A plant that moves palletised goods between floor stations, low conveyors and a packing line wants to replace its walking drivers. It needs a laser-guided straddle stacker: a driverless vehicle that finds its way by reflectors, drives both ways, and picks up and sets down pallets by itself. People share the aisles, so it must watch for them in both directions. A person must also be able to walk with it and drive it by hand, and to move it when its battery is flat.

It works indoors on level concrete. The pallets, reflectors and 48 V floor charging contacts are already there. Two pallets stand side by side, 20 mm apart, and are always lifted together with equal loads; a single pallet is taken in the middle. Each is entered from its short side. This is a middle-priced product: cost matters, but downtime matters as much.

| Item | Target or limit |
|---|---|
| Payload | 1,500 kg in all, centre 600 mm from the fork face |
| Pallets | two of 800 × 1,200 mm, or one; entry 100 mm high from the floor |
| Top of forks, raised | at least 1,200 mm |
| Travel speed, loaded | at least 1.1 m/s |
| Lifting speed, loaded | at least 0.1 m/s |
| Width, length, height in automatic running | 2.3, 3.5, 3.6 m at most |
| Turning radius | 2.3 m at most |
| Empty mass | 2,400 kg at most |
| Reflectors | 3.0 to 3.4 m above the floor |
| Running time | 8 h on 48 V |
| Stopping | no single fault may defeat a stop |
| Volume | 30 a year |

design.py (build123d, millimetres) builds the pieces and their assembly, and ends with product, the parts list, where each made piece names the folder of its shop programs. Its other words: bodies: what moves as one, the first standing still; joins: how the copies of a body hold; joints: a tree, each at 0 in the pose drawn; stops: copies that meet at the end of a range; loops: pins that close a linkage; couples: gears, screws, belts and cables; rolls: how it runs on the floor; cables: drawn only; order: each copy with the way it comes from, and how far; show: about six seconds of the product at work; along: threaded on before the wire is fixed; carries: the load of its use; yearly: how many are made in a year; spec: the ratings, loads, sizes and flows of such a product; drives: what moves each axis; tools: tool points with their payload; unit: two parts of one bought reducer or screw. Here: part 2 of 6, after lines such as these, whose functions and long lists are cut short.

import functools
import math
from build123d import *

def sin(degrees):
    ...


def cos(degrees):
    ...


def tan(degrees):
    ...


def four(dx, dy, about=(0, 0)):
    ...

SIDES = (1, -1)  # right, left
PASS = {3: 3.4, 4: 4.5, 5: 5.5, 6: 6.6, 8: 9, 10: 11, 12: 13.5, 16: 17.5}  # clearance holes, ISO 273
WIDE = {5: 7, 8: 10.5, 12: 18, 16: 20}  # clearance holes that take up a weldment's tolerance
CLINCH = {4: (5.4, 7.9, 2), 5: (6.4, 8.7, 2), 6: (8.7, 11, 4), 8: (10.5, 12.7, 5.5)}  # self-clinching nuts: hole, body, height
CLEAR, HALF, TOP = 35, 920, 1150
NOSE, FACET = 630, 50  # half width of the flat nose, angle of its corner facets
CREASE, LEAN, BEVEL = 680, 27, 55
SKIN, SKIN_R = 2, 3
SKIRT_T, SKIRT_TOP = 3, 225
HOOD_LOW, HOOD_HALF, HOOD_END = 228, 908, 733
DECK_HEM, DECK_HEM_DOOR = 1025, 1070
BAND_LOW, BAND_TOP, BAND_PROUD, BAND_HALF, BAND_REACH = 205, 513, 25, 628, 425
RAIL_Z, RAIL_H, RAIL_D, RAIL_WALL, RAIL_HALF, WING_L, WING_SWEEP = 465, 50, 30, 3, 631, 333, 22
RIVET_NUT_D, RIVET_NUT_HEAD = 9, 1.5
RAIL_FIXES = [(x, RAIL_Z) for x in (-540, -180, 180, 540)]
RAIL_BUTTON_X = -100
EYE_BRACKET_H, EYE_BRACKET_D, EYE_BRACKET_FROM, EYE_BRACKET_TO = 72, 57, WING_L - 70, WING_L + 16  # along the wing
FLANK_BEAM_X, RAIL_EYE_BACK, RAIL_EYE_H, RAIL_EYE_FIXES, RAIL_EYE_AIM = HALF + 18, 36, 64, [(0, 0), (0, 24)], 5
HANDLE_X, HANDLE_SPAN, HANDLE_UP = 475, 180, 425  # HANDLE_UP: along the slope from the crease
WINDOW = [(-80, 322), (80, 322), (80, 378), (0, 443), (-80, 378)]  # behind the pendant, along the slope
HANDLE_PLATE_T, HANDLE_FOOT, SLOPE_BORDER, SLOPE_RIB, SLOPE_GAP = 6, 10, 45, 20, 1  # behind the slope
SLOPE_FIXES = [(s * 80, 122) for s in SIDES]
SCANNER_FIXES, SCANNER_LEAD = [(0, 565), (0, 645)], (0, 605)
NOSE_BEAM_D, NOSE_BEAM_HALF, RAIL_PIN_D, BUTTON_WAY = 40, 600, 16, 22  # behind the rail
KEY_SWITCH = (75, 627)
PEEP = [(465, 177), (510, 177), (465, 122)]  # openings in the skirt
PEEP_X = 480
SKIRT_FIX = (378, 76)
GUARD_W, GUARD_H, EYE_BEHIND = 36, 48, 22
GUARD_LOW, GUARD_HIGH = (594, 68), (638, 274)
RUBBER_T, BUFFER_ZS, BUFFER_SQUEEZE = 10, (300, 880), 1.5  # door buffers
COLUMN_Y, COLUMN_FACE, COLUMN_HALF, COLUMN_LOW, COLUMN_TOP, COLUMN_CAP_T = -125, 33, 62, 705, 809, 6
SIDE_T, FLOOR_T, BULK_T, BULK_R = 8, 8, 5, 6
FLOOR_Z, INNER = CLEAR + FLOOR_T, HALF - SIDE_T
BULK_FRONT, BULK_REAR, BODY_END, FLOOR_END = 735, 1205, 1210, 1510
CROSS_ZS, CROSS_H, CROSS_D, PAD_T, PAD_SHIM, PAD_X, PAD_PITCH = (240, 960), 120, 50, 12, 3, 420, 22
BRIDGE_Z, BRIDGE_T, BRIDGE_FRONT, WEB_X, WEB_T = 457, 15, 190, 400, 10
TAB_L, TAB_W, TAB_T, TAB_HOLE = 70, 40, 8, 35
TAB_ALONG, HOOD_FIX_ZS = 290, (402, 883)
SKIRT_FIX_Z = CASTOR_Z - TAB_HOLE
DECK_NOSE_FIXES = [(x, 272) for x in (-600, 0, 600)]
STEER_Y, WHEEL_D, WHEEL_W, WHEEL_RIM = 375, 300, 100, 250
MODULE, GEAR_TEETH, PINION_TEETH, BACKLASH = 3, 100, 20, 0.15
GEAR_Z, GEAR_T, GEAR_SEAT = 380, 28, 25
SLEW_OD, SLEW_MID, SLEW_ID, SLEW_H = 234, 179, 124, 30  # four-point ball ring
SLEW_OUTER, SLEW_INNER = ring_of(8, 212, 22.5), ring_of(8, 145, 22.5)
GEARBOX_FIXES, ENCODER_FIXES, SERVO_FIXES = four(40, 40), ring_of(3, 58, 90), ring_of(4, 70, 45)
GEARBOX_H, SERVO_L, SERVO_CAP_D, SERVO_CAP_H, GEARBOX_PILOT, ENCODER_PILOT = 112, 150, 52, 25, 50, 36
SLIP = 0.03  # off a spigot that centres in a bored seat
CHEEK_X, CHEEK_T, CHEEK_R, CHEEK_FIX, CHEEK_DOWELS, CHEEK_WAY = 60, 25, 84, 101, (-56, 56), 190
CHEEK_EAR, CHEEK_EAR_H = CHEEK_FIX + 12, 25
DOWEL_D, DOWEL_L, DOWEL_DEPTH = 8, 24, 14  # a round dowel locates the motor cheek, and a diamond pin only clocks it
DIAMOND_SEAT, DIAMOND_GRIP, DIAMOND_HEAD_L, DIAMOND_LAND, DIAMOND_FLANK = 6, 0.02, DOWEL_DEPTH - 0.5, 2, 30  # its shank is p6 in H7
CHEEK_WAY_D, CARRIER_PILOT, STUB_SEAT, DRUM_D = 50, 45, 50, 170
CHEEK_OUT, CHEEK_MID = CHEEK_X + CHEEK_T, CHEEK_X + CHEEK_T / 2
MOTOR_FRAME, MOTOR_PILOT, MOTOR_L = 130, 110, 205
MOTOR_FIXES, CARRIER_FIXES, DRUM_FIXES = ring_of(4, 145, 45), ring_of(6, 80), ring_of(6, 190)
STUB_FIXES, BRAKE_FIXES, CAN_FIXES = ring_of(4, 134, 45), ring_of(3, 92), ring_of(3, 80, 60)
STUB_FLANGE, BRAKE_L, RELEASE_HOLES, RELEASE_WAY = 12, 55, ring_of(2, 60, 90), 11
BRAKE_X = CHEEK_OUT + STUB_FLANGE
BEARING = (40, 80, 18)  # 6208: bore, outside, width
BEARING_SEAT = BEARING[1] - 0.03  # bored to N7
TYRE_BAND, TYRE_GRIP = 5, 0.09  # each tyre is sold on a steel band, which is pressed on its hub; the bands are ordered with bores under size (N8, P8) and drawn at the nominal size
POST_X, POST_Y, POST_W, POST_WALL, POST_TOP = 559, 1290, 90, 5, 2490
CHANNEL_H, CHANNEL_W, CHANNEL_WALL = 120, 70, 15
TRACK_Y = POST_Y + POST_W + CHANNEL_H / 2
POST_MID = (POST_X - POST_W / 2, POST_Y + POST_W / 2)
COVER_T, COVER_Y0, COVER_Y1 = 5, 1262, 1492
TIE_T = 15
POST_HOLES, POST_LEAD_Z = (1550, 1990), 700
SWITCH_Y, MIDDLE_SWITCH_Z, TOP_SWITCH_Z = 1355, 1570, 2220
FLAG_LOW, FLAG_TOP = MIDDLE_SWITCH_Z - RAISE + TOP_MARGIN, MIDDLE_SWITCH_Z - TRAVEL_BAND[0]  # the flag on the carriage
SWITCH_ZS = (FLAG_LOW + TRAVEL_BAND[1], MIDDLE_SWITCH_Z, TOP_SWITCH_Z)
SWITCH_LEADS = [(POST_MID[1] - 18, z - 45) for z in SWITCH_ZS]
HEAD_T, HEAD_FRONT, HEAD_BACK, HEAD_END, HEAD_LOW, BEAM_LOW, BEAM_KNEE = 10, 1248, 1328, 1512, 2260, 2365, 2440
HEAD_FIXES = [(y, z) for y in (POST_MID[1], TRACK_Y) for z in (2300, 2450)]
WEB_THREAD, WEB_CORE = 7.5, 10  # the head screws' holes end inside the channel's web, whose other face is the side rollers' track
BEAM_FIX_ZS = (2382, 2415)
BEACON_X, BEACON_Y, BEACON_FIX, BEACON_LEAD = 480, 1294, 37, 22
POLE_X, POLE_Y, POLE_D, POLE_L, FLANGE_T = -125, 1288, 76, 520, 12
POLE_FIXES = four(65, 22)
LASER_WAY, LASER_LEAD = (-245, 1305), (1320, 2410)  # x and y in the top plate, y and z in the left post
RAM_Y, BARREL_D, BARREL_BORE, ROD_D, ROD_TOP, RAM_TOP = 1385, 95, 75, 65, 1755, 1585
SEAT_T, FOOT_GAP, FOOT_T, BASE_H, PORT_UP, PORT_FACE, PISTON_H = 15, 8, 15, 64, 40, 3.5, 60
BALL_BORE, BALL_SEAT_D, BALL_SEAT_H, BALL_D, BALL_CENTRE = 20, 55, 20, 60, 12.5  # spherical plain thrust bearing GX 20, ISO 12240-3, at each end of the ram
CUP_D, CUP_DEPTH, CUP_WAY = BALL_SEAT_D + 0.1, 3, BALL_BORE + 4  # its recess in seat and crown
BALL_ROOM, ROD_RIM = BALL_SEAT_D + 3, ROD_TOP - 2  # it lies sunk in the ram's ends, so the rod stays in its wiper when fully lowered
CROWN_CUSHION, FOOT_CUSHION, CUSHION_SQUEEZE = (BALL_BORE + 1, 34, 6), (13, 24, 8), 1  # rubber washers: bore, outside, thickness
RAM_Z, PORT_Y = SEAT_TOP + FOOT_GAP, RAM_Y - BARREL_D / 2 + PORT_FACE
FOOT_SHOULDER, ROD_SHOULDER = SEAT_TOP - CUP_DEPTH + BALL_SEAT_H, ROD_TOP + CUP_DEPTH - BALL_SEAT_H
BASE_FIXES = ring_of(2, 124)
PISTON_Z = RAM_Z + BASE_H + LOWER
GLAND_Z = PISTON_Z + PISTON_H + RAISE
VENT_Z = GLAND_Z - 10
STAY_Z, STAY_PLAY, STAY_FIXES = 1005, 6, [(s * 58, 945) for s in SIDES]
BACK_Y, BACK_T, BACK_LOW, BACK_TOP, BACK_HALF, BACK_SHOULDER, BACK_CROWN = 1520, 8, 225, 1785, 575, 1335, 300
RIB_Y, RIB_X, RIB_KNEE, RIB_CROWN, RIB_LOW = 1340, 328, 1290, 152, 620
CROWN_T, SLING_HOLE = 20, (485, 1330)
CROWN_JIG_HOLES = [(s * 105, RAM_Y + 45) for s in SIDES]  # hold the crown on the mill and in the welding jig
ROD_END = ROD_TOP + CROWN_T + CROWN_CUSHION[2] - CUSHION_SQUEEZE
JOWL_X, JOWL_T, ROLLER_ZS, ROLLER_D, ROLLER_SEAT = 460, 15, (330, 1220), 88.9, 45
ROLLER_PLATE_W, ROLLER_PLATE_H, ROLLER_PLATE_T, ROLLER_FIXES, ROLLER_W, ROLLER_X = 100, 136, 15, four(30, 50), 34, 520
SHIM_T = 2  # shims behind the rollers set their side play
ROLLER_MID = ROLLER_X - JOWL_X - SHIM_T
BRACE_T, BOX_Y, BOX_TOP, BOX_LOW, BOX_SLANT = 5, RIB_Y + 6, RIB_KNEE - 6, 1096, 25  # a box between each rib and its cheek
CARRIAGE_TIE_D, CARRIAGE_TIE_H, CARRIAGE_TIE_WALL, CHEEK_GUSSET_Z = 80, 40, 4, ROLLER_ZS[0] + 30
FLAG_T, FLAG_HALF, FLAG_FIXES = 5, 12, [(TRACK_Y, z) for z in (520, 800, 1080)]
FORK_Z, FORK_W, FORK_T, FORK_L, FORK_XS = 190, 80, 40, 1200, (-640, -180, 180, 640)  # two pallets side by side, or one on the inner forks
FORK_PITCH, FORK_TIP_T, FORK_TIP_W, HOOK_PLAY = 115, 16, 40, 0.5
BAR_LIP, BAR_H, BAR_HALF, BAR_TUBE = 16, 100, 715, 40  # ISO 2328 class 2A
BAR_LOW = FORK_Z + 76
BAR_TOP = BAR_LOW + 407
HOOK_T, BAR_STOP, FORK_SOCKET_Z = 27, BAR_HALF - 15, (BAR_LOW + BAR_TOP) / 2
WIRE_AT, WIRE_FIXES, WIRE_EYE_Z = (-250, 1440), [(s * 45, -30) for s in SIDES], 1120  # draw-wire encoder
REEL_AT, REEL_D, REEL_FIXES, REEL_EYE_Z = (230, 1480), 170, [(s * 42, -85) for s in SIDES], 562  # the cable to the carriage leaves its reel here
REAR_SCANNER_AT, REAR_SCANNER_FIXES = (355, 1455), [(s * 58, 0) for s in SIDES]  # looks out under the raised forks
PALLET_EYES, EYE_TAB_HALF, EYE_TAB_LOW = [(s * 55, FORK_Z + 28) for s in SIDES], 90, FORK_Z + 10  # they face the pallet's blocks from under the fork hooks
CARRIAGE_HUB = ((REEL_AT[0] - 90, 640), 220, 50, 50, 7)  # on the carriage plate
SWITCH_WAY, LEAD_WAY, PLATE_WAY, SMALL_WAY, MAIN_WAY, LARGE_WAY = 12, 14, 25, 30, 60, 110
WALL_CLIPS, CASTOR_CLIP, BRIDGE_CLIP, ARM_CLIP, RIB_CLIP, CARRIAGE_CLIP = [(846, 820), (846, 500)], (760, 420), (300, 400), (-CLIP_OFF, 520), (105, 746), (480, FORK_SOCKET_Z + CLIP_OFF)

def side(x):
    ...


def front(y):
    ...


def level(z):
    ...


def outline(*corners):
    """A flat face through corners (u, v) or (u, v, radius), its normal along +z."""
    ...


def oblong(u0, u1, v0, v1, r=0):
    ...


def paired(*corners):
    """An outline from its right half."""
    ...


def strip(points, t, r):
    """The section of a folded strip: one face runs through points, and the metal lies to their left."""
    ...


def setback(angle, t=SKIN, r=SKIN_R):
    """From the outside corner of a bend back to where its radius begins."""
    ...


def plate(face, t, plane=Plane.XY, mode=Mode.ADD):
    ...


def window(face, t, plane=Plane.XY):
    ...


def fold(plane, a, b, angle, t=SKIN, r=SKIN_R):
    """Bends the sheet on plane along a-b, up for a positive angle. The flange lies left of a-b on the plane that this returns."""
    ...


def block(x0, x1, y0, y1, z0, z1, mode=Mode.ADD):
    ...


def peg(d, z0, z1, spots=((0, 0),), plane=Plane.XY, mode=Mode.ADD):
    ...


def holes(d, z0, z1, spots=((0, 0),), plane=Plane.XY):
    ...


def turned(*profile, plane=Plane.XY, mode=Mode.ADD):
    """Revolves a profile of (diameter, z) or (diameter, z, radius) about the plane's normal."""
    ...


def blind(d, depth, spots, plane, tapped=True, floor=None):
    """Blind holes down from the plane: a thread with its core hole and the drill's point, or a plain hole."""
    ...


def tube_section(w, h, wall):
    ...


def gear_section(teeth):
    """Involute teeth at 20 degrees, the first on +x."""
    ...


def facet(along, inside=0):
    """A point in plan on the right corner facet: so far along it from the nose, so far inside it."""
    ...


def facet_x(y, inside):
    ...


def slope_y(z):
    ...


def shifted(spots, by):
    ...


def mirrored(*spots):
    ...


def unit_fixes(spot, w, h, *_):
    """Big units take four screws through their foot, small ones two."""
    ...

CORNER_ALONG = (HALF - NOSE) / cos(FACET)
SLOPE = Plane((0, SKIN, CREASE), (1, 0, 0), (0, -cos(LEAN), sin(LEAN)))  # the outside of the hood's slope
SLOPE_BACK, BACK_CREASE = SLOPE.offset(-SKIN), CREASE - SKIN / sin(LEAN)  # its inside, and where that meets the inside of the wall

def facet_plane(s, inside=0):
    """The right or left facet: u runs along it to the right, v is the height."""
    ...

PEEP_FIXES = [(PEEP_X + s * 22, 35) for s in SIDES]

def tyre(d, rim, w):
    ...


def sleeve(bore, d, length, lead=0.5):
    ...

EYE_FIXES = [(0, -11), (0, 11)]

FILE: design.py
def make_slew_inner():
    with BuildPart() as p:
        turned((SLEW_ID, 5), (SLEW_MID, 5), (SLEW_MID, 11.5), (SLEW_MID + 12, 17.5), (SLEW_MID, 23.5), (SLEW_MID, SLEW_H + 5), (SLEW_ID, SLEW_H + 5))
        holes(10, 5, SLEW_H + 5, SLEW_INNER)
    return p.part


def cheek_outline(over=0):
    """over: stock on the top edge."""
    top = GEAR_Z - WHEEL_D / 2
    return paired((CHEEK_R, -CHEEK_R, CHEEK_R), (CHEEK_R, top - CHEEK_EAR_H, 5), (CHEEK_EAR, top - CHEEK_EAR_H), (CHEEK_EAR, top + over))


CHEEK_EDGE = Plane((0, GEAR_Z - WHEEL_D / 2, CHEEK_T / 2), (1, 0, 0), (0, 1, 0))


def cheek(bore):
    """A cheek of the wheel fork, its outer face at z = CHEEK_T, the axle at the origin and the gear toward +y. Its ears are screwed to the gear from below."""
    plate(cheek_outline(), CHEEK_T)
    holes(bore, 0, CHEEK_T)
    holes(CHEEK_WAY_D, 0, CHEEK_T, [(0, CHEEK_WAY)])
    holes(PASS[10], -CHEEK_EAR_H, 0, [(s * CHEEK_FIX, 0) for s in SIDES], CHEEK_EDGE)


def make_motor_cheek():
    with BuildPart() as p:
        cheek(CARRIER_PILOT)
        holes(MOTOR_PILOT, CHEEK_T - 4, CHEEK_T)
        holes(PASS[10], 0, CHEEK_T, CARRIER_FIXES)
        holes(18, CHEEK_T - 15, CHEEK_T, CARRIER_FIXES)
        holes(8, 0, CHEEK_T, MOTOR_FIXES)
        blind(DOWEL_D, DOWEL_DEPTH, [(u, 0) for u in CHEEK_DOWELS], CHEEK_EDGE, tapped=False)
    return p.part


def make_diamond_pin():  # pressed into the gear up to its shoulder, with its two lands across the line of the pins, so their distance may be 0.06 off
    shank, head, seat, land = DIAMOND_SEAT + DIAMOND_GRIP, DOWEL_D - SLIP, DOWEL_L / 2, DIAMOND_LAND / 2
    end, waist = seat + DIAMOND_HEAD_L, land + math.sqrt((head / 2) ** 2 - land ** 2) * tan(DIAMOND_FLANK)
    tip = waist / tan(DIAMOND_FLANK)
    with BuildPart() as p:
        turned((0, 0), (shank - 1, 0), (shank, 1), (shank, seat), (head, seat), (head, end - 1.5), (head - 2, end), (0, end))
        window(oblong(-head, head, -head, head) - outline((tip, 0), (0, waist), (-tip, 0), (0, -waist)), DIAMOND_HEAD_L, level(seat))
    return p.part


def make_brake_cheek():  # has no dowels: it takes its place from the bearing, and comes off in the vehicle for a tyre change
    with BuildPart() as p:
        cheek(STUB_SEAT)
        holes(8, 0, CHEEK_T, STUB_FIXES)
    return p.part


def make_gearbox_carrier():
    x = -CHEEK_X
    with BuildPart() as p:
        turned((34, x - 8), (CARRIER_PILOT - 1, x - 8), (CARRIER_PILOT - SLIP, x - 7.5), (CARRIER_PILOT - SLIP, x), (120, x), (120, -20), (150, -20), (150, 15),
               (15.1, 15), (15.1, 5.1), (30.1, 5.1), (30.1, -10.1), (15.1, -10.1), (15.1, -28), (34, -28))
        holes(10, x, x + 24, CARRIER_FIXES)
    return p.part


def make_gearbox_drum():
    with BuildPart() as p:
        turned((120.1, -41), (210, -41), (210, -25), (DRUM_D - SLIP, -25), (DRUM_D - SLIP, 24), (DRUM_D - 2, 25), (15.2, 25), (15.2, 15.1), (150.1, 15.1), (150.1, -20.1), (120.1, -20.1))
        holes(10, -41, -25, DRUM_FIXES)
    return p.part


def make_gearbox_shaft():
    with BuildPart() as p:
        turned((22, -66), (32, -66), (32, -28.1), (15, -28.1), (15, -10), (30, -10), (30, 5), (15, 5), (15, BRAKE_X + 22), (14, BRAKE_X + 22.5), (0, BRAKE_X + 22.5), (0, -33), (22, -33))
        block(6, 8, -8, 8, BRAKE_X, BRAKE_X + 23, Mode.SUBTRACT)  # flat for the brake disc
        block(-3, 3, 0, 13.8, -66, -33, Mode.SUBTRACT)  # keyway, DIN 6885
    return p.part


def make_wheel_hub():
    w, rim, seat, depth = WHEEL_W / 2, WHEEL_RIM + TYRE_GRIP, BEARING_SEAT, BEARING[2] + 0.5  # the gearbox locates the wheel, so the seat is deeper than its bearing
    with BuildPart() as p:
        turned((217, -w), (rim - 2, -w), (rim, 1 - w), (rim, w - 1), (rim - 2, w), (seat + 1, w), (seat, w - 0.5), (seat, w - depth), (seat - 8, w - depth),
               (seat - 8, 26), (DRUM_D, 26), (DRUM_D, -24), (DRUM_D + 2, -25), (215, -25), (215, 1 - w))
        holes(PASS[10], -25, w, DRUM_FIXES)
    return p.part


def make_drive_tyre():
    return tyre(WHEEL_D, WHEEL_RIM, WHEEL_W)


def make_drive_band():
    return sleeve(WHEEL_RIM, WHEEL_RIM + 2 * TYRE_BAND, WHEEL_W)


def make_stub_axle():
    start, journal = WHEEL_W / 2 - BEARING[2], BEARING[0] - 0.02  # g6: the standing ring slides on, and floats
    with BuildPart() as p:
        turned((20, start), (journal - 2, start), (journal, start + 1), (journal, WHEEL_W / 2 + 0.5), (STUB_SEAT - 1, WHEEL_W / 2 + 0.5), (STUB_SEAT - SLIP, WHEEL_W / 2 + 1), (STUB_SEAT - SLIP, CHEEK_OUT),
               (157, CHEEK_OUT), (158, CHEEK_OUT + 0.5), (158, BRAKE_X - 0.5), (157, BRAKE_X), (20, BRAKE_X))
        holes(PASS[8], CHEEK_OUT, BRAKE_X, STUB_FIXES)
        holes(6, CHEEK_OUT, BRAKE_X, BRAKE_FIXES)
    return p.part


def make_brake_body():
    with BuildPart() as p:
        turned((30.1, 0), (110, 0), (110, BRAKE_L), (0, BRAKE_L), (0, 26), (30.1, 26), (30.1, 15.1), (78, 15.1), (78, 6.9), (30.1, 6.9))
        holes(PASS[6], 0, BRAKE_L, BRAKE_FIXES)
        holes(11, BRAKE_L - 10, BRAKE_L, BRAKE_FIXES)
        holes(5, BRAKE_L - 12, BRAKE_L, CAN_FIXES)
        holes(PASS[5], 20, BRAKE_L, RELEASE_HOLES)  # two screws here draw the armature off, should the coil itself have failed
    return p.part


def make_brake_disc():
    with BuildPart() as p:
        turned((15.03, 1), (30, 1), (30, 7), (76, 7), (76, 15), (30, 15), (30, 21), (15.03, 21))
        block(6.02, 8, -5, 5, 1, 21)
    return p.part


def make_brake_can():
    with BuildPart() as p:
        turned((151, 0.3), (158, 0.3), (158, BRAKE_L + 1), (152, BRAKE_L + 4), (20, BRAKE_L + 4), (20, BRAKE_L), (151, BRAKE_L))
        holes(PASS[5], BRAKE_L, BRAKE_L + 4, CAN_FIXES)
        holes(RELEASE_WAY, BRAKE_L, BRAKE_L + 4, RELEASE_HOLES)
    return p.part


def make_blanking_plug():
    d = RELEASE_WAY + 0.6  # the hole squeezes it
    with BuildPart() as p:
        turned((0, -3.5), (d - 2, -3.5), (d, -2.5), (d, 0), (d + 4, 0), (d + 4, 1.5, 1), (0, 1.5))
    return p.part


def servo_case(frame, length, pilot, spigot, shaft, fixes, screw):
    """A servo motor's case: the flange on z = 0, the body toward +z, its corners cut back for the screws."""
    h, notch, flange = frame / 2, abs(fixes[0][0]) - 1.2 * screw, 1.5 * screw
    plate(oblong(-h, h, -h, h, 0.05 * frame), flange)
    plate(paired((notch, -h), (notch, -notch), (h, -notch), (h, notch), (notch, notch), (notch, h)), length)
    peg(pilot - SLIP, -spigot, 0)
    holes(shaft + 0.1, -spigot, length)
    holes(0.5 * frame + 1, 0.2 * length - 0.1, 0.8 * length + 0.1)
    holes(PASS[screw], 0, flange, fixes)


def servo_rotor(frame, length, shaft, reach, key):
    with BuildPart() as p:
        turned((0, -reach), (shaft - 1, -reach), (shaft, 0.5 - reach), (shaft, 0.2 * length), (frame / 2, 0.2 * length), (frame / 2, 0.8 * length), (shaft, 0.8 * length), (shaft, length - 1), (0, length - 1))
        block(-key / 2, key / 2, 0, (shaft + key) / 2 - 0.5, 2 - reach, 20 - reach)  # key, DIN 6885
    return p.part


def make_traction_stator():
    with BuildPart() as p:
        servo_case(MOTOR_FRAME, MOTOR_L, MOTOR_PILOT, 3.5, 22, MOTOR_FIXES, 8)
        block(-32, 32, MOTOR_FRAME / 2, MOTOR_FRAME / 2 + 28, 110, 160)  # power and encoder sockets
    return p.part


def make_traction_rotor():
    return servo_rotor(MOTOR_FRAME, MOTOR_L, 22, 50, 6)


def make_traction_encoder():
    with BuildPart() as p:
        turned((0, 0), (90, 0), (90, 32, 6), (0, 32))
    return p.part


def make_steering_case():
    with BuildPart() as p:
        plate(oblong(-50, 50, -50, 50, 6), 12)
        turned((28.1, -42), (GEARBOX_PILOT - 2, -42), (GEARBOX_PILOT - SLIP, -41), (GEARBOX_PILOT - SLIP, 0), (90, 0), (90, GEARBOX_H), (50, GEARBOX_H), (50, GEARBOX_H - 4), (24.1, GEARBOX_H - 4),
               (24.1, 70.1), (40.1, 70.1), (40.1, 60.1), (70.1, 60.1), (70.1, 29.9), (28.1, 29.9))
        holes(28.1, 0, 12)
        holes(PASS[8], 0, 12, GEARBOX_FIXES)
        holes(5, GEARBOX_H - 14, GEARBOX_H, SERVO_FIXES)
    return p.part


PINION_Z, PINION_H = GEAR_Z - 2, GEAR_T + 4


def make_steering_output():
    end = PINION_Z - BRIDGE_Z
    with BuildPart() as p:
        turned((8, end + 0.5), (21, end + 0.5), (21.98, end + 1), (21.98, end + PINION_H), (28, end + PINION_H), (28, 30), (70, 30), (70, 60), (0, 60), (0, end + 20), (8, end + 20))
        block(7.5, 12, -3, 3, end + 3.5, end + 28.5, Mode.SUBTRACT)  # keyseat, DIN 6885
    return p.part


def make_steering_input():
    with BuildPart() as p:
        turned((0, 60.2), (40, 60.2), (40, 70), (24, 70), (24, GEARBOX_H - 6), (14, GEARBOX_H - 6), (14, GEARBOX_H - 32), (0, GEARBOX_H - 32))
        block(-2.5, 2.5, 0, 9.3, GEARBOX_H - 32, GEARBOX_H - 6, Mode.SUBTRACT)  # keyway, DIN 6885
    return p.part


def make_steering_stator():
    with BuildPart() as p:
        servo_case(60, SERVO_L, 50, 3, 14, SERVO_FIXES, 5)
        peg(SERVO_CAP_D, SERVO_L, SERVO_L + SERVO_CAP_H)  # brake and encoder
        holes(RELEASE_WAY, SERVO_L, SERVO_L + SERVO_CAP_H)
        block(-16, 16, 30, 46, SERVO_L - 40, SERVO_L - 10)
    return p.part


def make_steering_rotor():  # with its brake released, a key in its end winds the wheel round
    with BuildPart() as p:
        add(servo_rotor(60, SERVO_L, 14, 30, 5))
        window(hexagon(6), 10, level(SERVO_L - 10))
    return p.part


def make_steering_pinion():
    with BuildPart() as p:
        plate(gear_section(PINION_TEETH), PINION_H)
        turned((0, 0), (23, 0), (22, 0.5), (22, PINION_H - 0.5), (23, PINION_H), (0, PINION_H), mode=Mode.SUBTRACT)
        block(0, 13.8, -3, 3, 0, PINION_H, Mode.SUBTRACT)  # keyway, DIN 6885
    return p.part


def make_pinion_key():
    with BuildPart() as p:
        block(7.5, 13.5, -3, 3, 3.5, 28.5)
    return p.part


def make_pinion_washer():
    with BuildPart() as p:
        peg(32, -4, 0)
        holes(PASS[8], -4, 0)
    return p.part


ENCODER_PINION_Z = GEAR_Z + 4


def make_encoder_case():
    with BuildPart() as p:
        turned((10.1, -40), (ENCODER_PILOT - 1, -40), (ENCODER_PILOT - SLIP, -39.5), (ENCODER_PILOT - SLIP, 0), (70, 0), (70, 6), (46, 6), (46, 60, 3), (0, 60), (0, 30.1), (20.1, 30.1), (20.1, 9.9), (10.1, 9.9))
        holes(PASS[4], 0, 6, ENCODER_FIXES)
    return p.part


def make_encoder_shaft():
    end = ENCODER_PINION_Z - 12 - BRIDGE_Z
    with BuildPart() as p:
        turned((0, end), (9, end), (10 - SLIP, end + 0.5), (10 - SLIP, 10), (20, 10), (20, 30), (0, 30))
        block(4, 6, -5, 5, end, end + 12, Mode.SUBTRACT)  # flat for the set screw
    return p.part


def make_encoder_pinion():
    with BuildPart() as p:
        plate(gear_section(PINION_TEETH), 20)
        turned((0, -12), (29, -12), (30, -11.5), (30, 0), (0, 0))
        holes(10, -12, 20)
        holes(4, 0, 16, [(0, -6)], side(0))
    return p.part


# Mast: two welded posts with their ties, and a bolted head. A post's z is the height over the floor.


def make_mast_channel():
    h, w, t = CHANNEL_H / 2, CHANNEL_W, CHANNEL_WALL
    with BuildPart() as p:
        plate(paired((h, 0), (h, w), (h - t, w), (h - t, t)), POST_TOP - FLOOR_Z, level(FLOOR_Z))
        blind(10, WEB_THREAD, [(0, z) for y, z in HEAD_FIXES if y == TRACK_Y], front(0), floor=WEB_CORE)
    return p.part


def post_tube(s):
    h = POST_W / 2
    outer, inner = side(s * (h - POST_WALL / 2)), side(-s * (h - POST_WALL / 2))
    wall = (-POST_WALL, POST_WALL)
    with BuildPart() as p:
        plate(tube_section(POST_W, POST_W, POST_WALL), POST_TOP - FLOOR_Z, level(FLOOR_Z))
        holes(10, *wall, [(0, z) for y, z in HEAD_FIXES if y != TRACK_Y], outer)
        holes(12, *wall, [(-s * 18, z) for z in POST_HOLES], front(POST_WALL / 2 - h))
        holes(SMALL_WAY, *wall, [(0, POST_LEAD_Z)], front(POST_WALL / 2 - h))
        holes(8, *wall, [(0, z) for z in BEAM_FIX_ZS], front(POST_WALL / 2 - h))
        if s > 0:
            holes(19, -h, h, [(SWITCH_Y - POST_MID[1], z) for z in SWITCH_ZS], side(0))
            holes(SWITCH_WAY, *wall, [(y - POST_MID[1], z) for y, z in SWITCH_LEADS], outer)
        else:
            holes(SMALL_WAY, *wall, [(LASER_LEAD[0] - POST_MID[1], LASER_LEAD[1])], inner)
    return p.part


def make_right_post():
    return post_tube(1)


def make_left_post():
    return post_tube(-1)


def post_cover(s):
    with BuildPart() as p:
        plate(oblong(COVER_Y0, COVER_Y1, FLOOR_Z, POST_TOP), COVER_T, side(0))
        holes(10, 0, COVER_T, HEAD_FIXES, side(0))  # tapped through plate and post after welding
        if s > 0:
            holes(18, 0, COVER_T, [(SWITCH_Y, z) for z in SWITCH_ZS], side(0))  # M18 x 1
            holes(SWITCH_WAY, 0, COVER_T, SWITCH_LEADS, side(0))
    return p.part


def make_right_post_plate():
    return post_cover(1)


def make_left_post_plate():
    return post_cover(-1)


def make_mast_tie():
    with BuildPart() as p:
        plate(oblong(-POST_X, POST_X, -CROSS_H / 2, CROSS_H / 2), TIE_T, front(0))
        holes(WIDE[12], 0, TIE_T, four(PAD_X, PAD_PITCH), front(0))
        holes(10, 0, TIE_T, [(x, z - CROSS_ZS[1]) for x, z in STAY_FIXES], front(0))
    return p.part


BEAM_FIXES = mirrored(*[(POST_MID[0], z) for z in BEAM_FIX_ZS])


def make_top_beam():
    with BuildPart() as p:
        plate(strip([(POST_Y - 2, POST_TOP), (HEAD_FRONT - 8, POST_TOP), (POST_Y - 4, BEAM_KNEE), (POST_Y - 4, BEAM_LOW)], 4, 4), 2 * POST_X - 1, side(0.5 - POST_X))
        holes(WIDE[8], 0, 4, BEAM_FIXES, front(POST_Y))
    return p.part


def make_top_plate():
    out, inside = POST_X + COVER_T + HEAD_T, POST_X - POST_W
    with BuildPart() as p:
        plate(paired((POST_X, HEAD_FRONT, 5), (out, POST_Y + 10), (out, HEAD_END), (inside, HEAD_END), (inside, HEAD_BACK, 4)), HEAD_T)
        holes(8, 0, HEAD_T, [(u + POLE_X, v + POLE_Y) for u, v in POLE_FIXES])
        holes(5, 0, HEAD_T, [(s * BEACON_X + k * BEACON_FIX, BEACON_Y) for s in SIDES for k in SIDES])
        holes(14, 0, HEAD_T, [(s * BEACON_X, BEACON_Y + BEACON_LEAD) for s in SIDES])
        holes(PLATE_WAY, 0, HEAD_T, [LASER_WAY])
    return p.part


def make_head_plate():
    with BuildPart() as p:
        plate(outline((POST_Y + 10, HEAD_LOW, 8), (HEAD_END, HEAD_LOW, 8), (HEAD_END, POST_TOP), (POST_Y + 10, POST_TOP)), HEAD_T, side(0))
        holes(PASS[10], 0, HEAD_T, HEAD_FIXES, side(0))
    return p.part


def make_laser_pole():
    with BuildPart() as p:
        peg(POLE_D, 0, POLE_L)
        holes(POLE_D - 8, 0, POLE_L)
    return p.part


def make_pole_flange():
    with BuildPart() as p:
        plate(oblong(-85, 85, -40, 40, 8), FLANGE_T)
        holes(PASS[8], 0, FLANGE_T, POLE_FIXES)
        holes(30, 0, FLANGE_T)
    return p.part


def make_laser_base():
    with BuildPart() as p:
        plate(oblong(-80, 80, -58, 58, 20), 110)
        peg(20, -94, -80, [(0, 15), (0, 40)], side(0))  # supply and data
        holes(8, 0, 14, POLE_FIXES)
    return p.part


def make_laser_head():
    with BuildPart() as p:
        turned((0, 0), (104, 0), (112, 80), (112, 105, 8), (0, 105))
    return p.part


def make_beacon_base():
    spots = [(s * BEACON_FIX, 0) for s in SIDES]
    with BuildPart() as p:
        turned((0, 0), (92, 0), (92, 70), (70, 100), (0, 100))
        peg(12, -HEAD_T, 0, [(0, BEACON_LEAD)])  # cable gland
        holes(PASS[5], 0, 12, spots)
        holes(11, 12, 100, spots)
    return p.part


def make_beacon_lens():
    with BuildPart() as p:
        turned((0, 0), (60, 0), (58, 90, 18), (0, 90))
    return p.part


def make_height_switch():
    with BuildPart() as p:
        turned((0, -POST_W - COVER_T), (18, -POST_W - COVER_T), (18, 0), (26, 0), (26, 8), (15, 8), (15, 28), (0, 28))
    return p.part

# Ram: a bought single-acting cylinder, with oil under the piston and the rod side open to the air. Its seals and wear rings stay undrawn
# It stands between two ball seats and so takes thrust alone, however the carriage gives or the mast is shimmed. Screws on rubber washers only keep its ends in the seats.


def make_ram_barrel():  # with its foot and gland
    gland, top, bore, shoulder, spigot = GLAND_Z - RAM_Z, RAM_TOP - RAM_Z, ROD_D + 0.08, FOOT_SHOULDER - RAM_Z, BALL_BORE - SLIP
    with BuildPart() as p:
        turned((0, -3), (spigot - 2, -3), (spigot, -2), (spigot, shoulder), (BALL_ROOM, shoulder), (BALL_ROOM, 0), (148, 0), (150, 1), (150, FOOT_T - 1), (148, FOOT_T),
               (BARREL_D, FOOT_T), (BARREL_D, top - 1), (BARREL_D - 2, top), (ROD_D + 10, top), (ROD_D + 10, top - 7), (bore, top - 7), (bore, gland),
               (BARREL_BORE, gland), (BARREL_BORE, BASE_H), (64, BASE_H), (64, BASE_H - 2), (14, BASE_H - 2), (14, PORT_UP - 8), (0, PORT_UP - 8))  # the recess lets the oil under the resting piston
        holes(14, 0, FOOT_T, BASE_FIXES)
        mouth = Plane((0, PORT_FACE - BARREL_D / 2, PORT_UP), (1, 0, 0), (0, -1, 0))
        holes(34, 0, PORT_FACE, plane=mouth)
        holes(20.955, -18, 0, plane=mouth)  # port G1/2
        holes(10, PORT_FACE - BARREL_D / 2 + 4, 0, plane=mouth)
        holes(8, -BARREL_D / 2, 0, [(0, VENT_Z - RAM_Z)], front(0))
    return p.part


def make_burst_valve():
    with BuildPart() as p:
        with BuildSketch():
            RegularPolygon(13.5, 6, major_radius=False)
        extrude(amount=14)
        peg(20.955, -14, 0)
        peg(20, 14, 36)
        holes(10, -14, 36)
    return p.part


def make_breather():
    with BuildPart() as p:
        plate(hexagon(13), 5)
        turned((0, -8), (8, -8), (8, 5), (11, 5), (8, 14), (0, 14))
        holes(3, -8, 14)
    return p.part


def make_rod_wiper():
    with BuildPart() as p:
        turned((ROD_D + 2, 0), (ROD_D + 10, 0), (ROD_D + 10, 6), (ROD_D + 3, 8), (ROD_D + 0.1, 8))
    return p.part


ROD_L = ROD_END - PISTON_Z


def make_ram_rod():  # with its piston and the spigot for the ball seat
    d, rim, shoulder, spigot = BARREL_BORE - 0.1, ROD_RIM - PISTON_Z, ROD_SHOULDER - PISTON_Z, BALL_BORE - SLIP
    with BuildPart() as p:
        turned((0, 0), (d - 3, 0), (d, 3), (d, PISTON_H - 14), (d - 2, PISTON_H - 13), (d - 2, PISTON_H), (ROD_D, PISTON_H), (ROD_D, rim - 1), (ROD_D - 1, rim),
               (BALL_ROOM, rim), (BALL_ROOM, shoulder), (spigot, shoulder), (spigot, ROD_L - 1), (spigot - 2, ROD_L), (0, ROD_L))
        blind(10, 26, [(0, 0)], level(ROD_L))
    return p.part


def ball(mode):
    with Locations((0, 0, -BALL_CENTRE)):
        Sphere(BALL_D / 2, mode=mode)


def make_seat_ball():  # its flat back, at z = 0, bears on the ram's shoulder
    with BuildPart() as p:
        turned((BALL_BORE + 1, 0), (50, 0), (50, 14.5), (BALL_BORE, 14.5), (BALL_BORE, 0.5))
        ball(Mode.INTERSECT)
    return p.part


def make_seat_cup():
    with BuildPart() as p:
        turned((29, 6), (BALL_SEAT_D, 6), (BALL_SEAT_D, BALL_SEAT_H - 0.5), (BALL_SEAT_D - 1, BALL_SEAT_H), (29, BALL_SEAT_H))
        ball(Mode.SUBTRACT)
    return p.part


def cushion(bore, d, t):
    with BuildPart() as p:
        peg(d, 0, t)
        holes(bore, 0, t)
    return p.part


def make_crown_cushion():
    return cushion(*CROWN_CUSHION)


def make_foot_cushion():
    return cushion(*FOOT_CUSHION)


def make_ram_stay():  # holds the ram up while the carriage is off, and doesn't touch it in work
    with BuildPart() as p:
        plate(strip([(RAM_Y + 70, STAY_Z), (POST_Y, STAY_Z), (POST_Y, STAY_Z - 85)], 6, 8), 156, side(-78))
        holes(BARREL_D + 2 * STAY_PLAY, -6, 0, [(0, RAM_Y)], level(STAY_Z))
        holes(PASS[10], -6, 0, STAY_FIXES, front(POST_Y))
    return p.part


# Carriage and forks, with z as they stand at lift 0


def make_carriage_plate():
    with BuildPart() as p:
        plate(paired((EYE_TAB_HALF, EYE_TAB_LOW, 10), (EYE_TAB_HALF, BACK_LOW, 10), (BACK_HALF, BACK_LOW, 10), (BACK_HALF, BACK_SHOULDER, 20), (BACK_CROWN, BACK_TOP, 20)), BACK_T, front(0))
        for s in SIDES:
            window(oblong(*sorted((s * (JOWL_X + 25), s * (BACK_HALF + 60))), BAR_TOP + 40, 1120, 50), BACK_T, front(0))
        window(oblong(-270, 270, BAR_TOP + 20, 1080, 50), BACK_T, front(0))
        window(oblong(-380, 380, BAR_LOW + BAR_H + 20, BAR_TOP - BAR_H - 20, 40), BACK_T, front(0))
        holes(25, 0, BACK_T, mirrored(SLING_HOLE), front(0))
        holes(5, 0, BACK_T, unit_fixes(*CARRIAGE_HUB) + mirrored(CARRIAGE_CLIP), front(0))
        for x, z in PALLET_EYES:
            holes(PASS[4], 0, BACK_T, [(x + v, z) for _, v in EYE_FIXES], front(0))
            holes(8, 0, BACK_T, [(x, z)], front(0))
    return p.part


def make_carriage_rib():
    depth = BACK_Y - RIB_Y
    with BuildPart() as p:
        plate(strip([(RIB_X, RIB_LOW), (RIB_X, RIB_KNEE), (RIB_CROWN, ROD_TOP), (62, ROD_TOP)], 10, 12), depth, front(depth / 2))
        window(oblong(-50, 50, RIB_LOW + 50, 970, 40), 10, side(RIB_X - 10))
    return p.part


def crown_outline():
    return paired((160, RIB_Y - 3, 8), (160, BACK_Y))


def make_carriage_crown():
    with BuildPart() as p:
        plate(crown_outline(), CROWN_T)
        holes(CUP_WAY, 0, CROWN_T, [(0, RAM_Y)])
        holes(CUP_D, 0, CUP_DEPTH, [(0, RAM_Y)])
        holes(PASS[8], 0, CROWN_T, CROWN_JIG_HOLES)
    return p.part


BOX_W = JOWL_X - JOWL_T - RIB_X


def make_carriage_box():  # closes rib, plate and cheek to a box at the upper roller
    heel = BACK_Y - BRACE_T * sin(BOX_SLANT)
    with BuildPart() as p:
        plate(strip([(BACK_Y, BOX_TOP), (BOX_Y, BOX_TOP), (BOX_Y, BOX_LOW), (heel, BOX_LOW - (heel - BOX_Y) * tan(BOX_SLANT))], BRACE_T, BULK_R), BOX_W, side(0))
    return p.part


def make_carriage_tie():  # carries the upper rollers' twist from one box to the other
    with BuildPart() as p:
        plate(tube_section(CARRIAGE_TIE_D, CARRIAGE_TIE_H, CARRIAGE_TIE_WALL), 2 * JOWL_X, side(-JOWL_X))
    return p.part


def make_cheek_gusset():  # at the lower roller; its corner is cut away for the cheek's weld
    with BuildPart() as p:
        plate(outline((0, -10), (0, -120), (-12, -120), (-145, -12), (-145, 0), (-10, 0)), BRACE_T, level(-BRACE_T / 2))
    return p.part


def roller_y(z):
    """The load presses the upper rollers on the rear flange and the lower ones on the front flange."""
    return TRACK_Y + math.copysign(CHANNEL_H / 2 - CHANNEL_WALL - ROLLER_D / 2 - 0.05, z - sum(ROLLER_ZS) / 2)


def make_roller_cheek():
    low, high = ROLLER_ZS[0] - 80, RIB_KNEE
    with BuildPart() as p:
        plate(outline((BACK_Y, low), (BACK_Y, high), (RIB_Y, high, 8), (RIB_Y, high - 200), (TRACK_Y - 20, high - 300), (TRACK_Y - 20, low + 240), (TRACK_Y - 65, low + 160), (TRACK_Y - 65, low, 8)), JOWL_T, side(0))
        for z in ROLLER_ZS:
            holes(ROLLER_SEAT, 0, JOWL_T, [(roller_y(z), z)], side(0))
            holes(12, 0, JOWL_T, shifted(ROLLER_FIXES, (roller_y(z), z)), side(0))
        holes(6, 0, JOWL_T, FLAG_FIXES, side(0))
    return p.part


def make_height_flag():  # runs 4 from the faces of the height switches
    edge = SWITCH_Y + FLAG_HALF + 8
    with BuildPart() as p:
        plate(oblong(SWITCH_Y - FLAG_HALF, edge, FLAG_LOW, FLAG_TOP, 3), FLAG_T, side(0))
        for y, z in FLAG_FIXES:
            plate(outline((edge, z - 15), (y + 15, z - 15, 5), (y + 15, z + 15, 5), (edge, z + 15)), FLAG_T, side(0))
        holes(PASS[6], 0, FLAG_T, FLAG_FIXES, side(0))
    return p.part


def roller_plate(t, plane=Plane.XY):
    plate(oblong(-ROLLER_PLATE_W / 2, ROLLER_PLATE_W / 2, -ROLLER_PLATE_H / 2, ROLLER_PLATE_H / 2, 8), t, plane)
    holes(PASS[12], 0, t, ROLLER_FIXES, plane)


def make_roller_stub():  # sold welded into its flange plate, whose four screws clock the side roller upright
    web, near, far = POST_X - CHANNEL_WALL - JOWL_X - SHIM_T, ROLLER_MID - ROLLER_W / 2 - 0.1, ROLLER_MID + ROLLER_W / 2 + 0.1
    with BuildPart() as p:
        roller_plate(ROLLER_PLATE_T)
        turned((0, -12), (ROLLER_SEAT - 1.4, -12), (ROLLER_SEAT - 0.4, -11.5), (ROLLER_SEAT - 0.4, 0), (64, 0), (64, near), (56, near), (56, far), (62, far), (62, web - 4), (0, web - 4))
        peg(30, -9, 9, [(0, web - 15.4)], side(0))  # the side roller
    return p.part


def make_roller_ring():
    near, far = ROLLER_MID - ROLLER_W / 2, ROLLER_MID + ROLLER_W / 2
    with BuildPart() as p:
        turned((56.1, near), (ROLLER_D, near, 3), (ROLLER_D, far, 3), (56.1, far))
    return p.part


def make_roller_shim():
    with BuildPart() as p:
        roller_plate(SHIM_T, level(-SHIM_T))
        holes(ROLLER_SEAT + 1, -SHIM_T, 0)
    return p.part


def make_bar_tube():
    with BuildPart() as p:
        plate(tube_section(BAR_TUBE, 60, 6), 2 * BAR_HALF - 20, side(10 - BAR_HALF))
    return p.part


def make_fork_bar():
    with BuildPart() as p:
        plate(oblong(0, BAR_LIP, -BAR_H / 2, BAR_H / 2, 2), 2 * BAR_HALF, side(-BAR_HALF))
        blind(8, 16, [(s * x, BAR_LIP / 2) for s in SIDES for x in (BAR_STOP, *range(FORK_XS[-1], 0, -FORK_PITCH))], level(BAR_H / 2))
    return p.part


FORK_TIP = Plane((0, FORK_T + FORK_L, FORK_Z + FORK_T - FORK_TIP_T / 2), (1, 0, 0), (0, 1, 0))


def fork_outline():
    """The back of the shank is at y = 0. Its hooks take an ISO 2328 class 2A carriage; the upper hook bears on its bar, and the shank on the lower bar."""
    tip, top, low, nose, relief = FORK_T + FORK_L, FORK_Z + FORK_T, -BAR_LIP - 3, -BAR_LIP - 21, BAR_TOP - BAR_H - 10
    return outline((0, FORK_Z, 25), (tip - 620, FORK_Z), (tip, top - FORK_TIP_T), (tip, top), (FORK_T, top, 20), (FORK_T, BAR_TOP + HOOK_T, 12),
                   (nose, BAR_TOP + HOOK_T, 6), (nose, BAR_TOP - 13), (-BAR_LIP, BAR_TOP - 13), (-BAR_LIP, BAR_TOP, 1.5), (HOOK_PLAY, BAR_TOP, 1.5), (HOOK_PLAY, relief), (0, relief - 10),
                   (0, BAR_LOW - 2, 2), (low, BAR_LOW - 2, 2), (low, BAR_LOW + 13), (nose, BAR_LOW + 13), (nose, BAR_LOW - 26, 6), (0, BAR_LOW - 26, 6))


def make_fork():  # forged with an upset heel, hardened and tempered, and proof loaded by its maker
    tip = FORK_T + FORK_L
    with BuildPart() as p:
        plate(fork_outline(), FORK_W, side(-FORK_W / 2))
        plate(paired((FORK_W / 2, -2 * HOOK_T), (FORK_W / 2, tip - 100, 200), (FORK_TIP_W / 2, tip, 12)), BAR_TOP + HOOK_T, mode=Mode.INTERSECT)
        holes(WIDE[8], BAR_TOP, BAR_TOP + HOOK_T, [(0, -BAR_LIP / 2)])  # its screw only keeps it from sliding along the bar
        holes(10, -30, 0, plane=FORK_TIP)
        peg(14, 0, 12, [(0, FORK_SOCKET_Z)], front(0))
    return p.part


def make_fork_photocell():
    with BuildPart() as p:
        peg(10, -30, -2, plane=FORK_TIP)
    return p.part


def make_wire_encoder():
    with BuildPart() as p:
        plate(oblong(-55, 55, -60, 20, 5), 5)
        block(-32, 32, -60, 20, 5, 85)
        peg(14, 85, 100)
        holes(PASS[5], 0, 5, WIRE_FIXES)
    return p.part


def make_wire_eye():  # one takes the terminal of the encoder's wire, the other the gland of the reel's cable
    with BuildPart() as p:
        plate(outline((-20, BACK_Y), (-20, WIRE_AT[1] - 15, 8), (20, WIRE_AT[1] - 15, 8), (20, BACK_Y)), BULK_T)
        holes(4, 0, BULK_T, [(0, WIRE_AT[1])])
        holes(12, 0, BULK_T, [(0, REEL_AT[1])])  # M12 x 1.5
    return p.part


def make_wire_terminal():
    with BuildPart() as p:
        plate(hexagon(7), 5)
        turned((0, -8), (4, -8), (4, 20), (2, 24), (0, 24))
    return p.part


def make_cable_gland():
    with BuildPart() as p:
        plate(hexagon(15), 3.5)
        turned((6, -8), (12, -8), (12, 5.5), (16.5, 5.5), (16.5, 22, 4), (6, 22))
        holes(6, 0, 3.5)
    return p.part


def make_cable_reel():  # the cable leaves on the z axis
    r = REEL_D / 2
    with BuildPart() as p:
        plate(oblong(-52, 52, -r - 50, 50 - r, 5), 5)
        block(-30, 30, -r - 50, 50 - r, 5, r)
        peg(REEL_D, -30, 30, [(-r, r + 10)], side(0))
        peg(14, r + 10, r + 60)
        holes(PASS[5], 0, 5, REEL_FIXES)
    return p.part


def make_rear_scanner():
    with BuildPart() as p:
        plate(oblong(-66, 66, -14, 14, 5), 5)
        plate(oblong(-48, 48, -52, 48, 20), 42)
        peg(14, 52, 64, [(0, 22)], front(0))
        holes(PASS[5], 0, 5, REAR_SCANNER_FIXES)
    return p.part


def make_rear_optics():
    with BuildPart() as p:
        turned((0, 42), (66, 42), (86, 76), (86, 80), (0, 80))
    return p.part


# Covers


def eye_holes(y, z, plane, t):
    """Screw and cable holes of a side photocell behind its guard."""
    holes(PASS[4], -t, t, [(y + EYE_BEHIND, z + v) for _, v in EYE_FIXES], plane)
    holes(8, -t, t, [(y + EYE_BEHIND, z)], plane)


def make_skirt():
    right = [(NOSE, 0), facet(CORNER_ALONG), (HALF, HOOD_END)]
    with BuildPart() as p:
        plate(strip([(-x, y) for x, y in reversed(right)] + right, SKIRT_T, 4), SKIRT_TOP - CLEAR, level(CLEAR))
        for s in SIDES:
            window(outline(*[(s * x, z, 4) for x, z in PEEP]), SKIRT_T, front(SKIRT_T))
            holes(WIDE[8], 0, SKIRT_T, [(s * SKIRT_FIX[0], SKIRT_FIX[1])], front(SKIRT_T))
            holes(WIDE[8], -SKIRT_T, 0, [(s * TAB_ALONG, SKIRT_FIX_Z)], facet_plane(s))
            holes(WIDE[8], -SKIRT_T, SKIRT_T, [(BULK_FRONT - TAB_HOLE, SKIRT_FIX_Z)], side(s * HALF))
            eye_holes(*GUARD_LOW, side(s * HALF), SKIRT_T)
    return p.part


def make_sensor_guard():
    with BuildPart() as p:
        plate(strip([(0, 40), (0, 0), (GUARD_W, 0)], SKIRT_T, 3), GUARD_H, level(-GUARD_H / 2))
        eye_holes(0, 0, side(0), SKIRT_T)
    return p.part


def make_floor_sensor():
    with BuildPart() as p:
        plate(oblong(-35, 35, -22, 22, 4), 125, level(-125))
        peg(20, 22, 26, [(0, -78)], front(0))
        holes(5, -12, 0, [(x - PEEP_X, 0) for x, _ in PEEP_FIXES])
    return p.part


RAIL_LEAD = (290, RAIL_Z)  # along the facet
BAND_TIP = facet(BAND_REACH, -SKIN - 0.1)
BAND_ANGLE = math.degrees(math.atan2(BAND_TIP[1] + BAND_PROUD, BAND_TIP[0] - BAND_HALF))


def make_hood_wall():
    reach = (HOOD_HALF - NOSE) / cos(FACET)
    nose = NOSE - setback(FACET)
    along = lambda distance: nose + distance - setback(FACET)
    knee, brim = along(reach - setback(90 - FACET)), TOP - BEVEL - 2
    end = knee + HOOD_END - facet(reach)[1] - setback(90 - FACET)
    with BuildPart() as p:
        plane = front(SKIN)
        plate(oblong(0, nose, HOOD_LOW, CREASE), SKIN, plane)
        corner = fold(plane, (nose, CREASE), (nose, HOOD_LOW), -FACET)
        plate(outline((nose, HOOD_LOW), (knee, HOOD_LOW), (knee, DECK_HEM - 5), (knee - 3, DECK_HEM - 5), (knee - 3, DECK_HEM), (along(CORNER_ALONG - 2), DECK_HEM),
                      (along(CORNER_ALONG - 2), brim), (along(slope_y(brim) / sin(FACET)), brim), (nose, CREASE)), SKIN, corner)
        flank = fold(corner, (knee, DECK_HEM - 5), (knee, HOOD_LOW), FACET - 90)
        plate(outline((knee, HOOD_LOW), (end, HOOD_LOW), (end, DECK_HEM + 35), (knee + 25, DECK_HEM + 35), (knee + 25, DECK_HEM - 5), (knee, DECK_HEM - 5)), SKIN, flank)
        holes(WIDE[8], -SKIN, 0, [(BULK_FRONT - TAB_HOLE, z) for z in HOOD_FIX_ZS], side(HOOD_HALF))
        eye_holes(*GUARD_HIGH, side(HOOD_HALF), SKIN)
        holes(LEAD_WAY, -SKIN, 0, [RAIL_LEAD], facet_plane(1))
        mirror(about=Plane.YZ)
        holes(PASS[5], 0, SKIN, SCANNER_FIXES, plane)
        holes(18, 0, SKIN, [SCANNER_LEAD], plane)
        holes(RAIL_PIN_D + 1, 0, SKIN, RAIL_FIXES, plane)
        holes(LEAD_WAY, 0, SKIN, [(RAIL_BUTTON_X, RAIL_Z)], plane)
        holes(22.5, 0, SKIN, [KEY_SWITCH], plane)
    return p.part


HANDLE_FIXES = [(s * HANDLE_X + k * HANDLE_SPAN / 2, HANDLE_UP) for s in SIDES for k in SIDES]


def slope_half(v, depth, gap):
    """Half the width between the facets and the deck's bevels, at v along the slope and so deep behind it."""
    _, y, z = SLOPE.from_local_coords((0, v, -depth))
    return facet_x(y, max(SKIN, z - TOP + BEVEL + 3.2) + gap)


SLOPE_KNEE = (TOP - BEVEL - 1.2 - CREASE) / cos(LEAN)  # where the bevels begin


def make_hood_slope():  # the service panel, which lifts off by its two handles; its foot is a seam
    brow, notch = (TOP + SKIN - CREASE) / cos(LEAN) - setback(90 - LEAN), (COLUMN_TOP + COLUMN_CAP_T + 3 - CREASE) / cos(LEAN)
    foot, brow_half = SLOPE_GAP / 2, slope_half(brow, 0, SLOPE_GAP) - 2
    with BuildPart() as p:
        plate(paired((COLUMN_HALF + SLOPE_GAP, notch, 3), (COLUMN_HALF + SLOPE_GAP, foot), *[(slope_half(v, 0, SLOPE_GAP), v) for v in (foot, SLOPE_KNEE)], (brow_half, brow)), SKIN, SLOPE_BACK)
        plate(oblong(-brow_half, brow_half, brow, brow + 42), SKIN, fold(SLOPE_BACK, (-brow_half, brow), (brow_half, brow), LEAN - 90))
        window(outline(*[(u, v, 4) for u, v in WINDOW]), SKIN, SLOPE_BACK)
        holes(PASS[8], 0, SKIN, HANDLE_FIXES, SLOPE_BACK)
        holes(WIDE[5], 0, SKIN, SLOPE_FIXES, SLOPE_BACK)
        holes(WIDE[5], 0, SKIN, DECK_NOSE_FIXES, level(TOP))
    return p.part


def make_slope_rib():  # stiffens the panel's foot, and drops into the frame's opening
    with BuildPart() as p:
        plate(strip([(SLOPE_RIB, 0), (0, 0), (0, -SLOPE_RIB)], SKIN, SKIN_R), 460, side(-230))
    return p.part


def make_slope_frame():  # welded into the wall: the panel lies on it and the deck on its brow
    plane, lap, gap = SLOPE.offset(-2 * SKIN), NOSE - 4, SLOPE_FIXES[0][0] + 20
    foot, brow = setback(LEAN) - SKIN / tan(LEAN), (TOP - SKIN - CREASE + SKIN * sin(LEAN)) / cos(LEAN) - setback(90 - LEAN)
    half, top = lambda v: slope_half(v, SKIN, 0.2), brow - SLOPE_BORDER
    brow_half = half(brow) - 2
    with BuildPart() as p:
        plate(paired((half(top) - SLOPE_BORDER, top, 20), (half(SLOPE_BORDER) - SLOPE_BORDER, SLOPE_BORDER, 10), (gap, SLOPE_BORDER), (gap, foot), (lap, foot), (half(10), 10), (half(SLOPE_KNEE), SLOPE_KNEE), (brow_half, brow)), SKIN, plane)
        for a, b in ((gap, lap), (-lap, -gap)):
            plate(oblong(a, b, foot - 20, foot), SKIN, fold(plane, (b, foot), (a, foot), -LEAN))
        plate(oblong(-brow_half, brow_half, brow, brow + 42), SKIN, fold(plane, (-brow_half, brow), (brow_half, brow), LEAN - 90))
        holes(CLINCH[5][0], -SKIN, 0, DECK_NOSE_FIXES, level(TOP - SKIN))
    return p.part


def make_handle_plate():
    with BuildPart() as p:
        plate(oblong(-HANDLE_SPAN / 2 - 30, HANDLE_SPAN / 2 + 30, -25, 25, 8), HANDLE_PLATE_T)
        holes(8, 0, HANDLE_PLATE_T, [(s * HANDLE_SPAN / 2, 0) for s in SIDES])
    return p.part


def make_window_membrane():
    with BuildPart() as p:
        plate(oblong(-100, 100, WINDOW[0][1] - 20, WINDOW[3][1] + 15, 10), SKIN)
    return p.part


def make_bumper_band():  # its two ledges stop short of the corner folds
    edge, wing = BAND_HALF - setback(BAND_ANGLE), math.dist(BAND_TIP, (BAND_HALF, -BAND_PROUD)) - setback(BAND_ANGLE)
    low, high, half, ledge = BAND_LOW + setback(90), BAND_TOP - setback(90), BAND_HALF - 6, BAND_PROUD - setback(90)
    with BuildPart() as p:
        plane = front(SKIN - BAND_PROUD)
        plate(outline((0, low), (half, low), (half, HOOD_LOW), (edge, HOOD_LOW), (edge, high - 3), (half, high - 3), (half, high), (0, high)), SKIN, plane)
        plate(oblong(0, half, high, high + ledge), SKIN, fold(plane, (0, high), (half, high), -90))
        plate(oblong(0, half, low - ledge + 0.5, low), SKIN, fold(plane, (half, low), (0, low), -90))
        flank = fold(plane, (edge, high - 3), (edge, HOOD_LOW), -BAND_ANGLE)
        plate(oblong(edge, edge + wing, HOOD_LOW, high - 3), SKIN, flank)
        holes(LEAD_WAY, 0, SKIN, [(edge + wing - BAND_REACH + RAIL_LEAD[0], RAIL_Z)], flank)
        mirror(about=Plane.YZ)
        holes(PASS[6], 0, SKIN, RAIL_FIXES, plane)
        holes(LEAD_WAY, 0, SKIN, [(RAIL_BUTTON_X, RAIL_Z)], plane)
    return p.part


def mitre(x, angle):
    """Cuts a rail off beyond x, longer on its front."""
    way = math.copysign(1, angle)
    window(outline((x + 30 * tan(angle), -30), (x - 30 * tan(angle), 30), (x + way * 40, 30), (x + way * 40, -30)), 2 * RAIL_H, level(-RAIL_H))


def make_front_rail():
    with BuildPart() as p:
        plate(tube_section(RAIL_D, RAIL_H, RAIL_WALL), 2 * RAIL_HALF + 20, side(-RAIL_HALF - 10))
        for s in SIDES:
            mitre(s * RAIL_HALF, s * WING_SWEEP / 2)
        holes(RIVET_NUT_D, 0, RAIL_D / 2, [(x, 0) for x, _ in RAIL_FIXES], front(RAIL_D / 2))
        holes(10, 0, RAIL_D / 2, [(RAIL_BUTTON_X, 0)], front(RAIL_D / 2))
        holes(16, 0, RAIL_D / 2, [(RAIL_BUTTON_X, 0)], front(0))  # M16 x 1
    return p.part


WING_FIXES = [(WING_L - 52, 0), (WING_L - 28, 0)]


def make_rail_wing():
    with BuildPart() as p:
        plate(tube_section(RAIL_D, RAIL_H, RAIL_WALL), WING_L + 10, side(-10))
        mitre(0, -WING_SWEEP / 2)
        holes(4, 0, RAIL_D / 2, WING_FIXES, front(RAIL_D / 2))
    return p.part


def make_rail_plug():
    w, h = RAIL_D / 2, RAIL_H / 2
    with BuildPart() as p:
        plate(oblong(-w, w, -h, h, 2 * RAIL_WALL), 4, side(0))
        plate(oblong(RAIL_WALL - w, w - RAIL_WALL, RAIL_WALL - h, h - RAIL_WALL, RAIL_WALL), 14, side(-14))
    return p.part


RAIL_EYE_ALONG = (FLANK_BEAM_X - RAIL_HALF + RAIL_EYE_BACK * sin(WING_SWEEP)) / cos(WING_SWEEP)


def make_photocell_bracket():  #; it serves either side, and its slots let the beam be aimed
    back, half, b = RAIL_D / 2, EYE_BRACKET_H / 2, setback(90)
    eye = Plane((RAIL_EYE_ALONG, RAIL_EYE_BACK, -half), (cos(WING_SWEEP), -sin(WING_SWEEP), 0), (0, 0, 1))
    pivot, (_, arm) = RAIL_EYE_FIXES
    reach, slot = half - b + EYE_BRACKET_D - b, arm * tan(RAIL_EYE_AIM) + 2.5
    with BuildPart() as p:
        plane = front(back + SKIN)
        plate(oblong(EYE_BRACKET_FROM, EYE_BRACKET_TO, 0, half - b), SKIN, plane)
        flange = fold(plane, (EYE_BRACKET_FROM, half - b), (EYE_BRACKET_TO, half - b), -90)
        plate(outline((EYE_BRACKET_FROM, half - b), (EYE_BRACKET_TO, half - b), (EYE_BRACKET_TO + EYE_BRACKET_D * tan(WING_SWEEP), reach, 5), (EYE_BRACKET_FROM, reach, 5)), SKIN, flange)
        mirror(about=Plane.XY)
        holes(PASS[4], 0, SKIN, WING_FIXES, plane)
        holes(PASS[4], 0, EYE_BRACKET_H, [pivot], eye)
        window(oblong(-slot, slot, arm - 2.5, arm + 2.5, 2.5), EYE_BRACKET_H, eye)
    return p.part


def make_rail_photocell():  # stands on z = 0, and its lens looks along +y
    with BuildPart() as p:
        plate(oblong(-10, 10, -9, 33, 3), RAIL_EYE_H)
        peg(14, -35, -33, [(0, RAIL_EYE_H / 2)], front(0))  # the lens
        holes(4, 0, 8, RAIL_EYE_FIXES)
    return p.part


def make_reset_button():
    with BuildPart() as p:
        turned((0, -18), (16, -18), (16, 0), (21, 0), (21, 4, 1.5), (0, 4))
    return p.part


def make_rail_pad():
    with BuildPart() as p:
        plate(oblong(-115, 115, -RAIL_D / 2, RAIL_D / 2 - 1, 5), RUBBER_T)
    return p.part


def make_rail_buffer():
    with BuildPart() as p:
        plate(oblong(-48, 48, -RAIL_D / 2 + 3, RAIL_D / 2 - 1, 5), RUBBER_T)
    return p.part
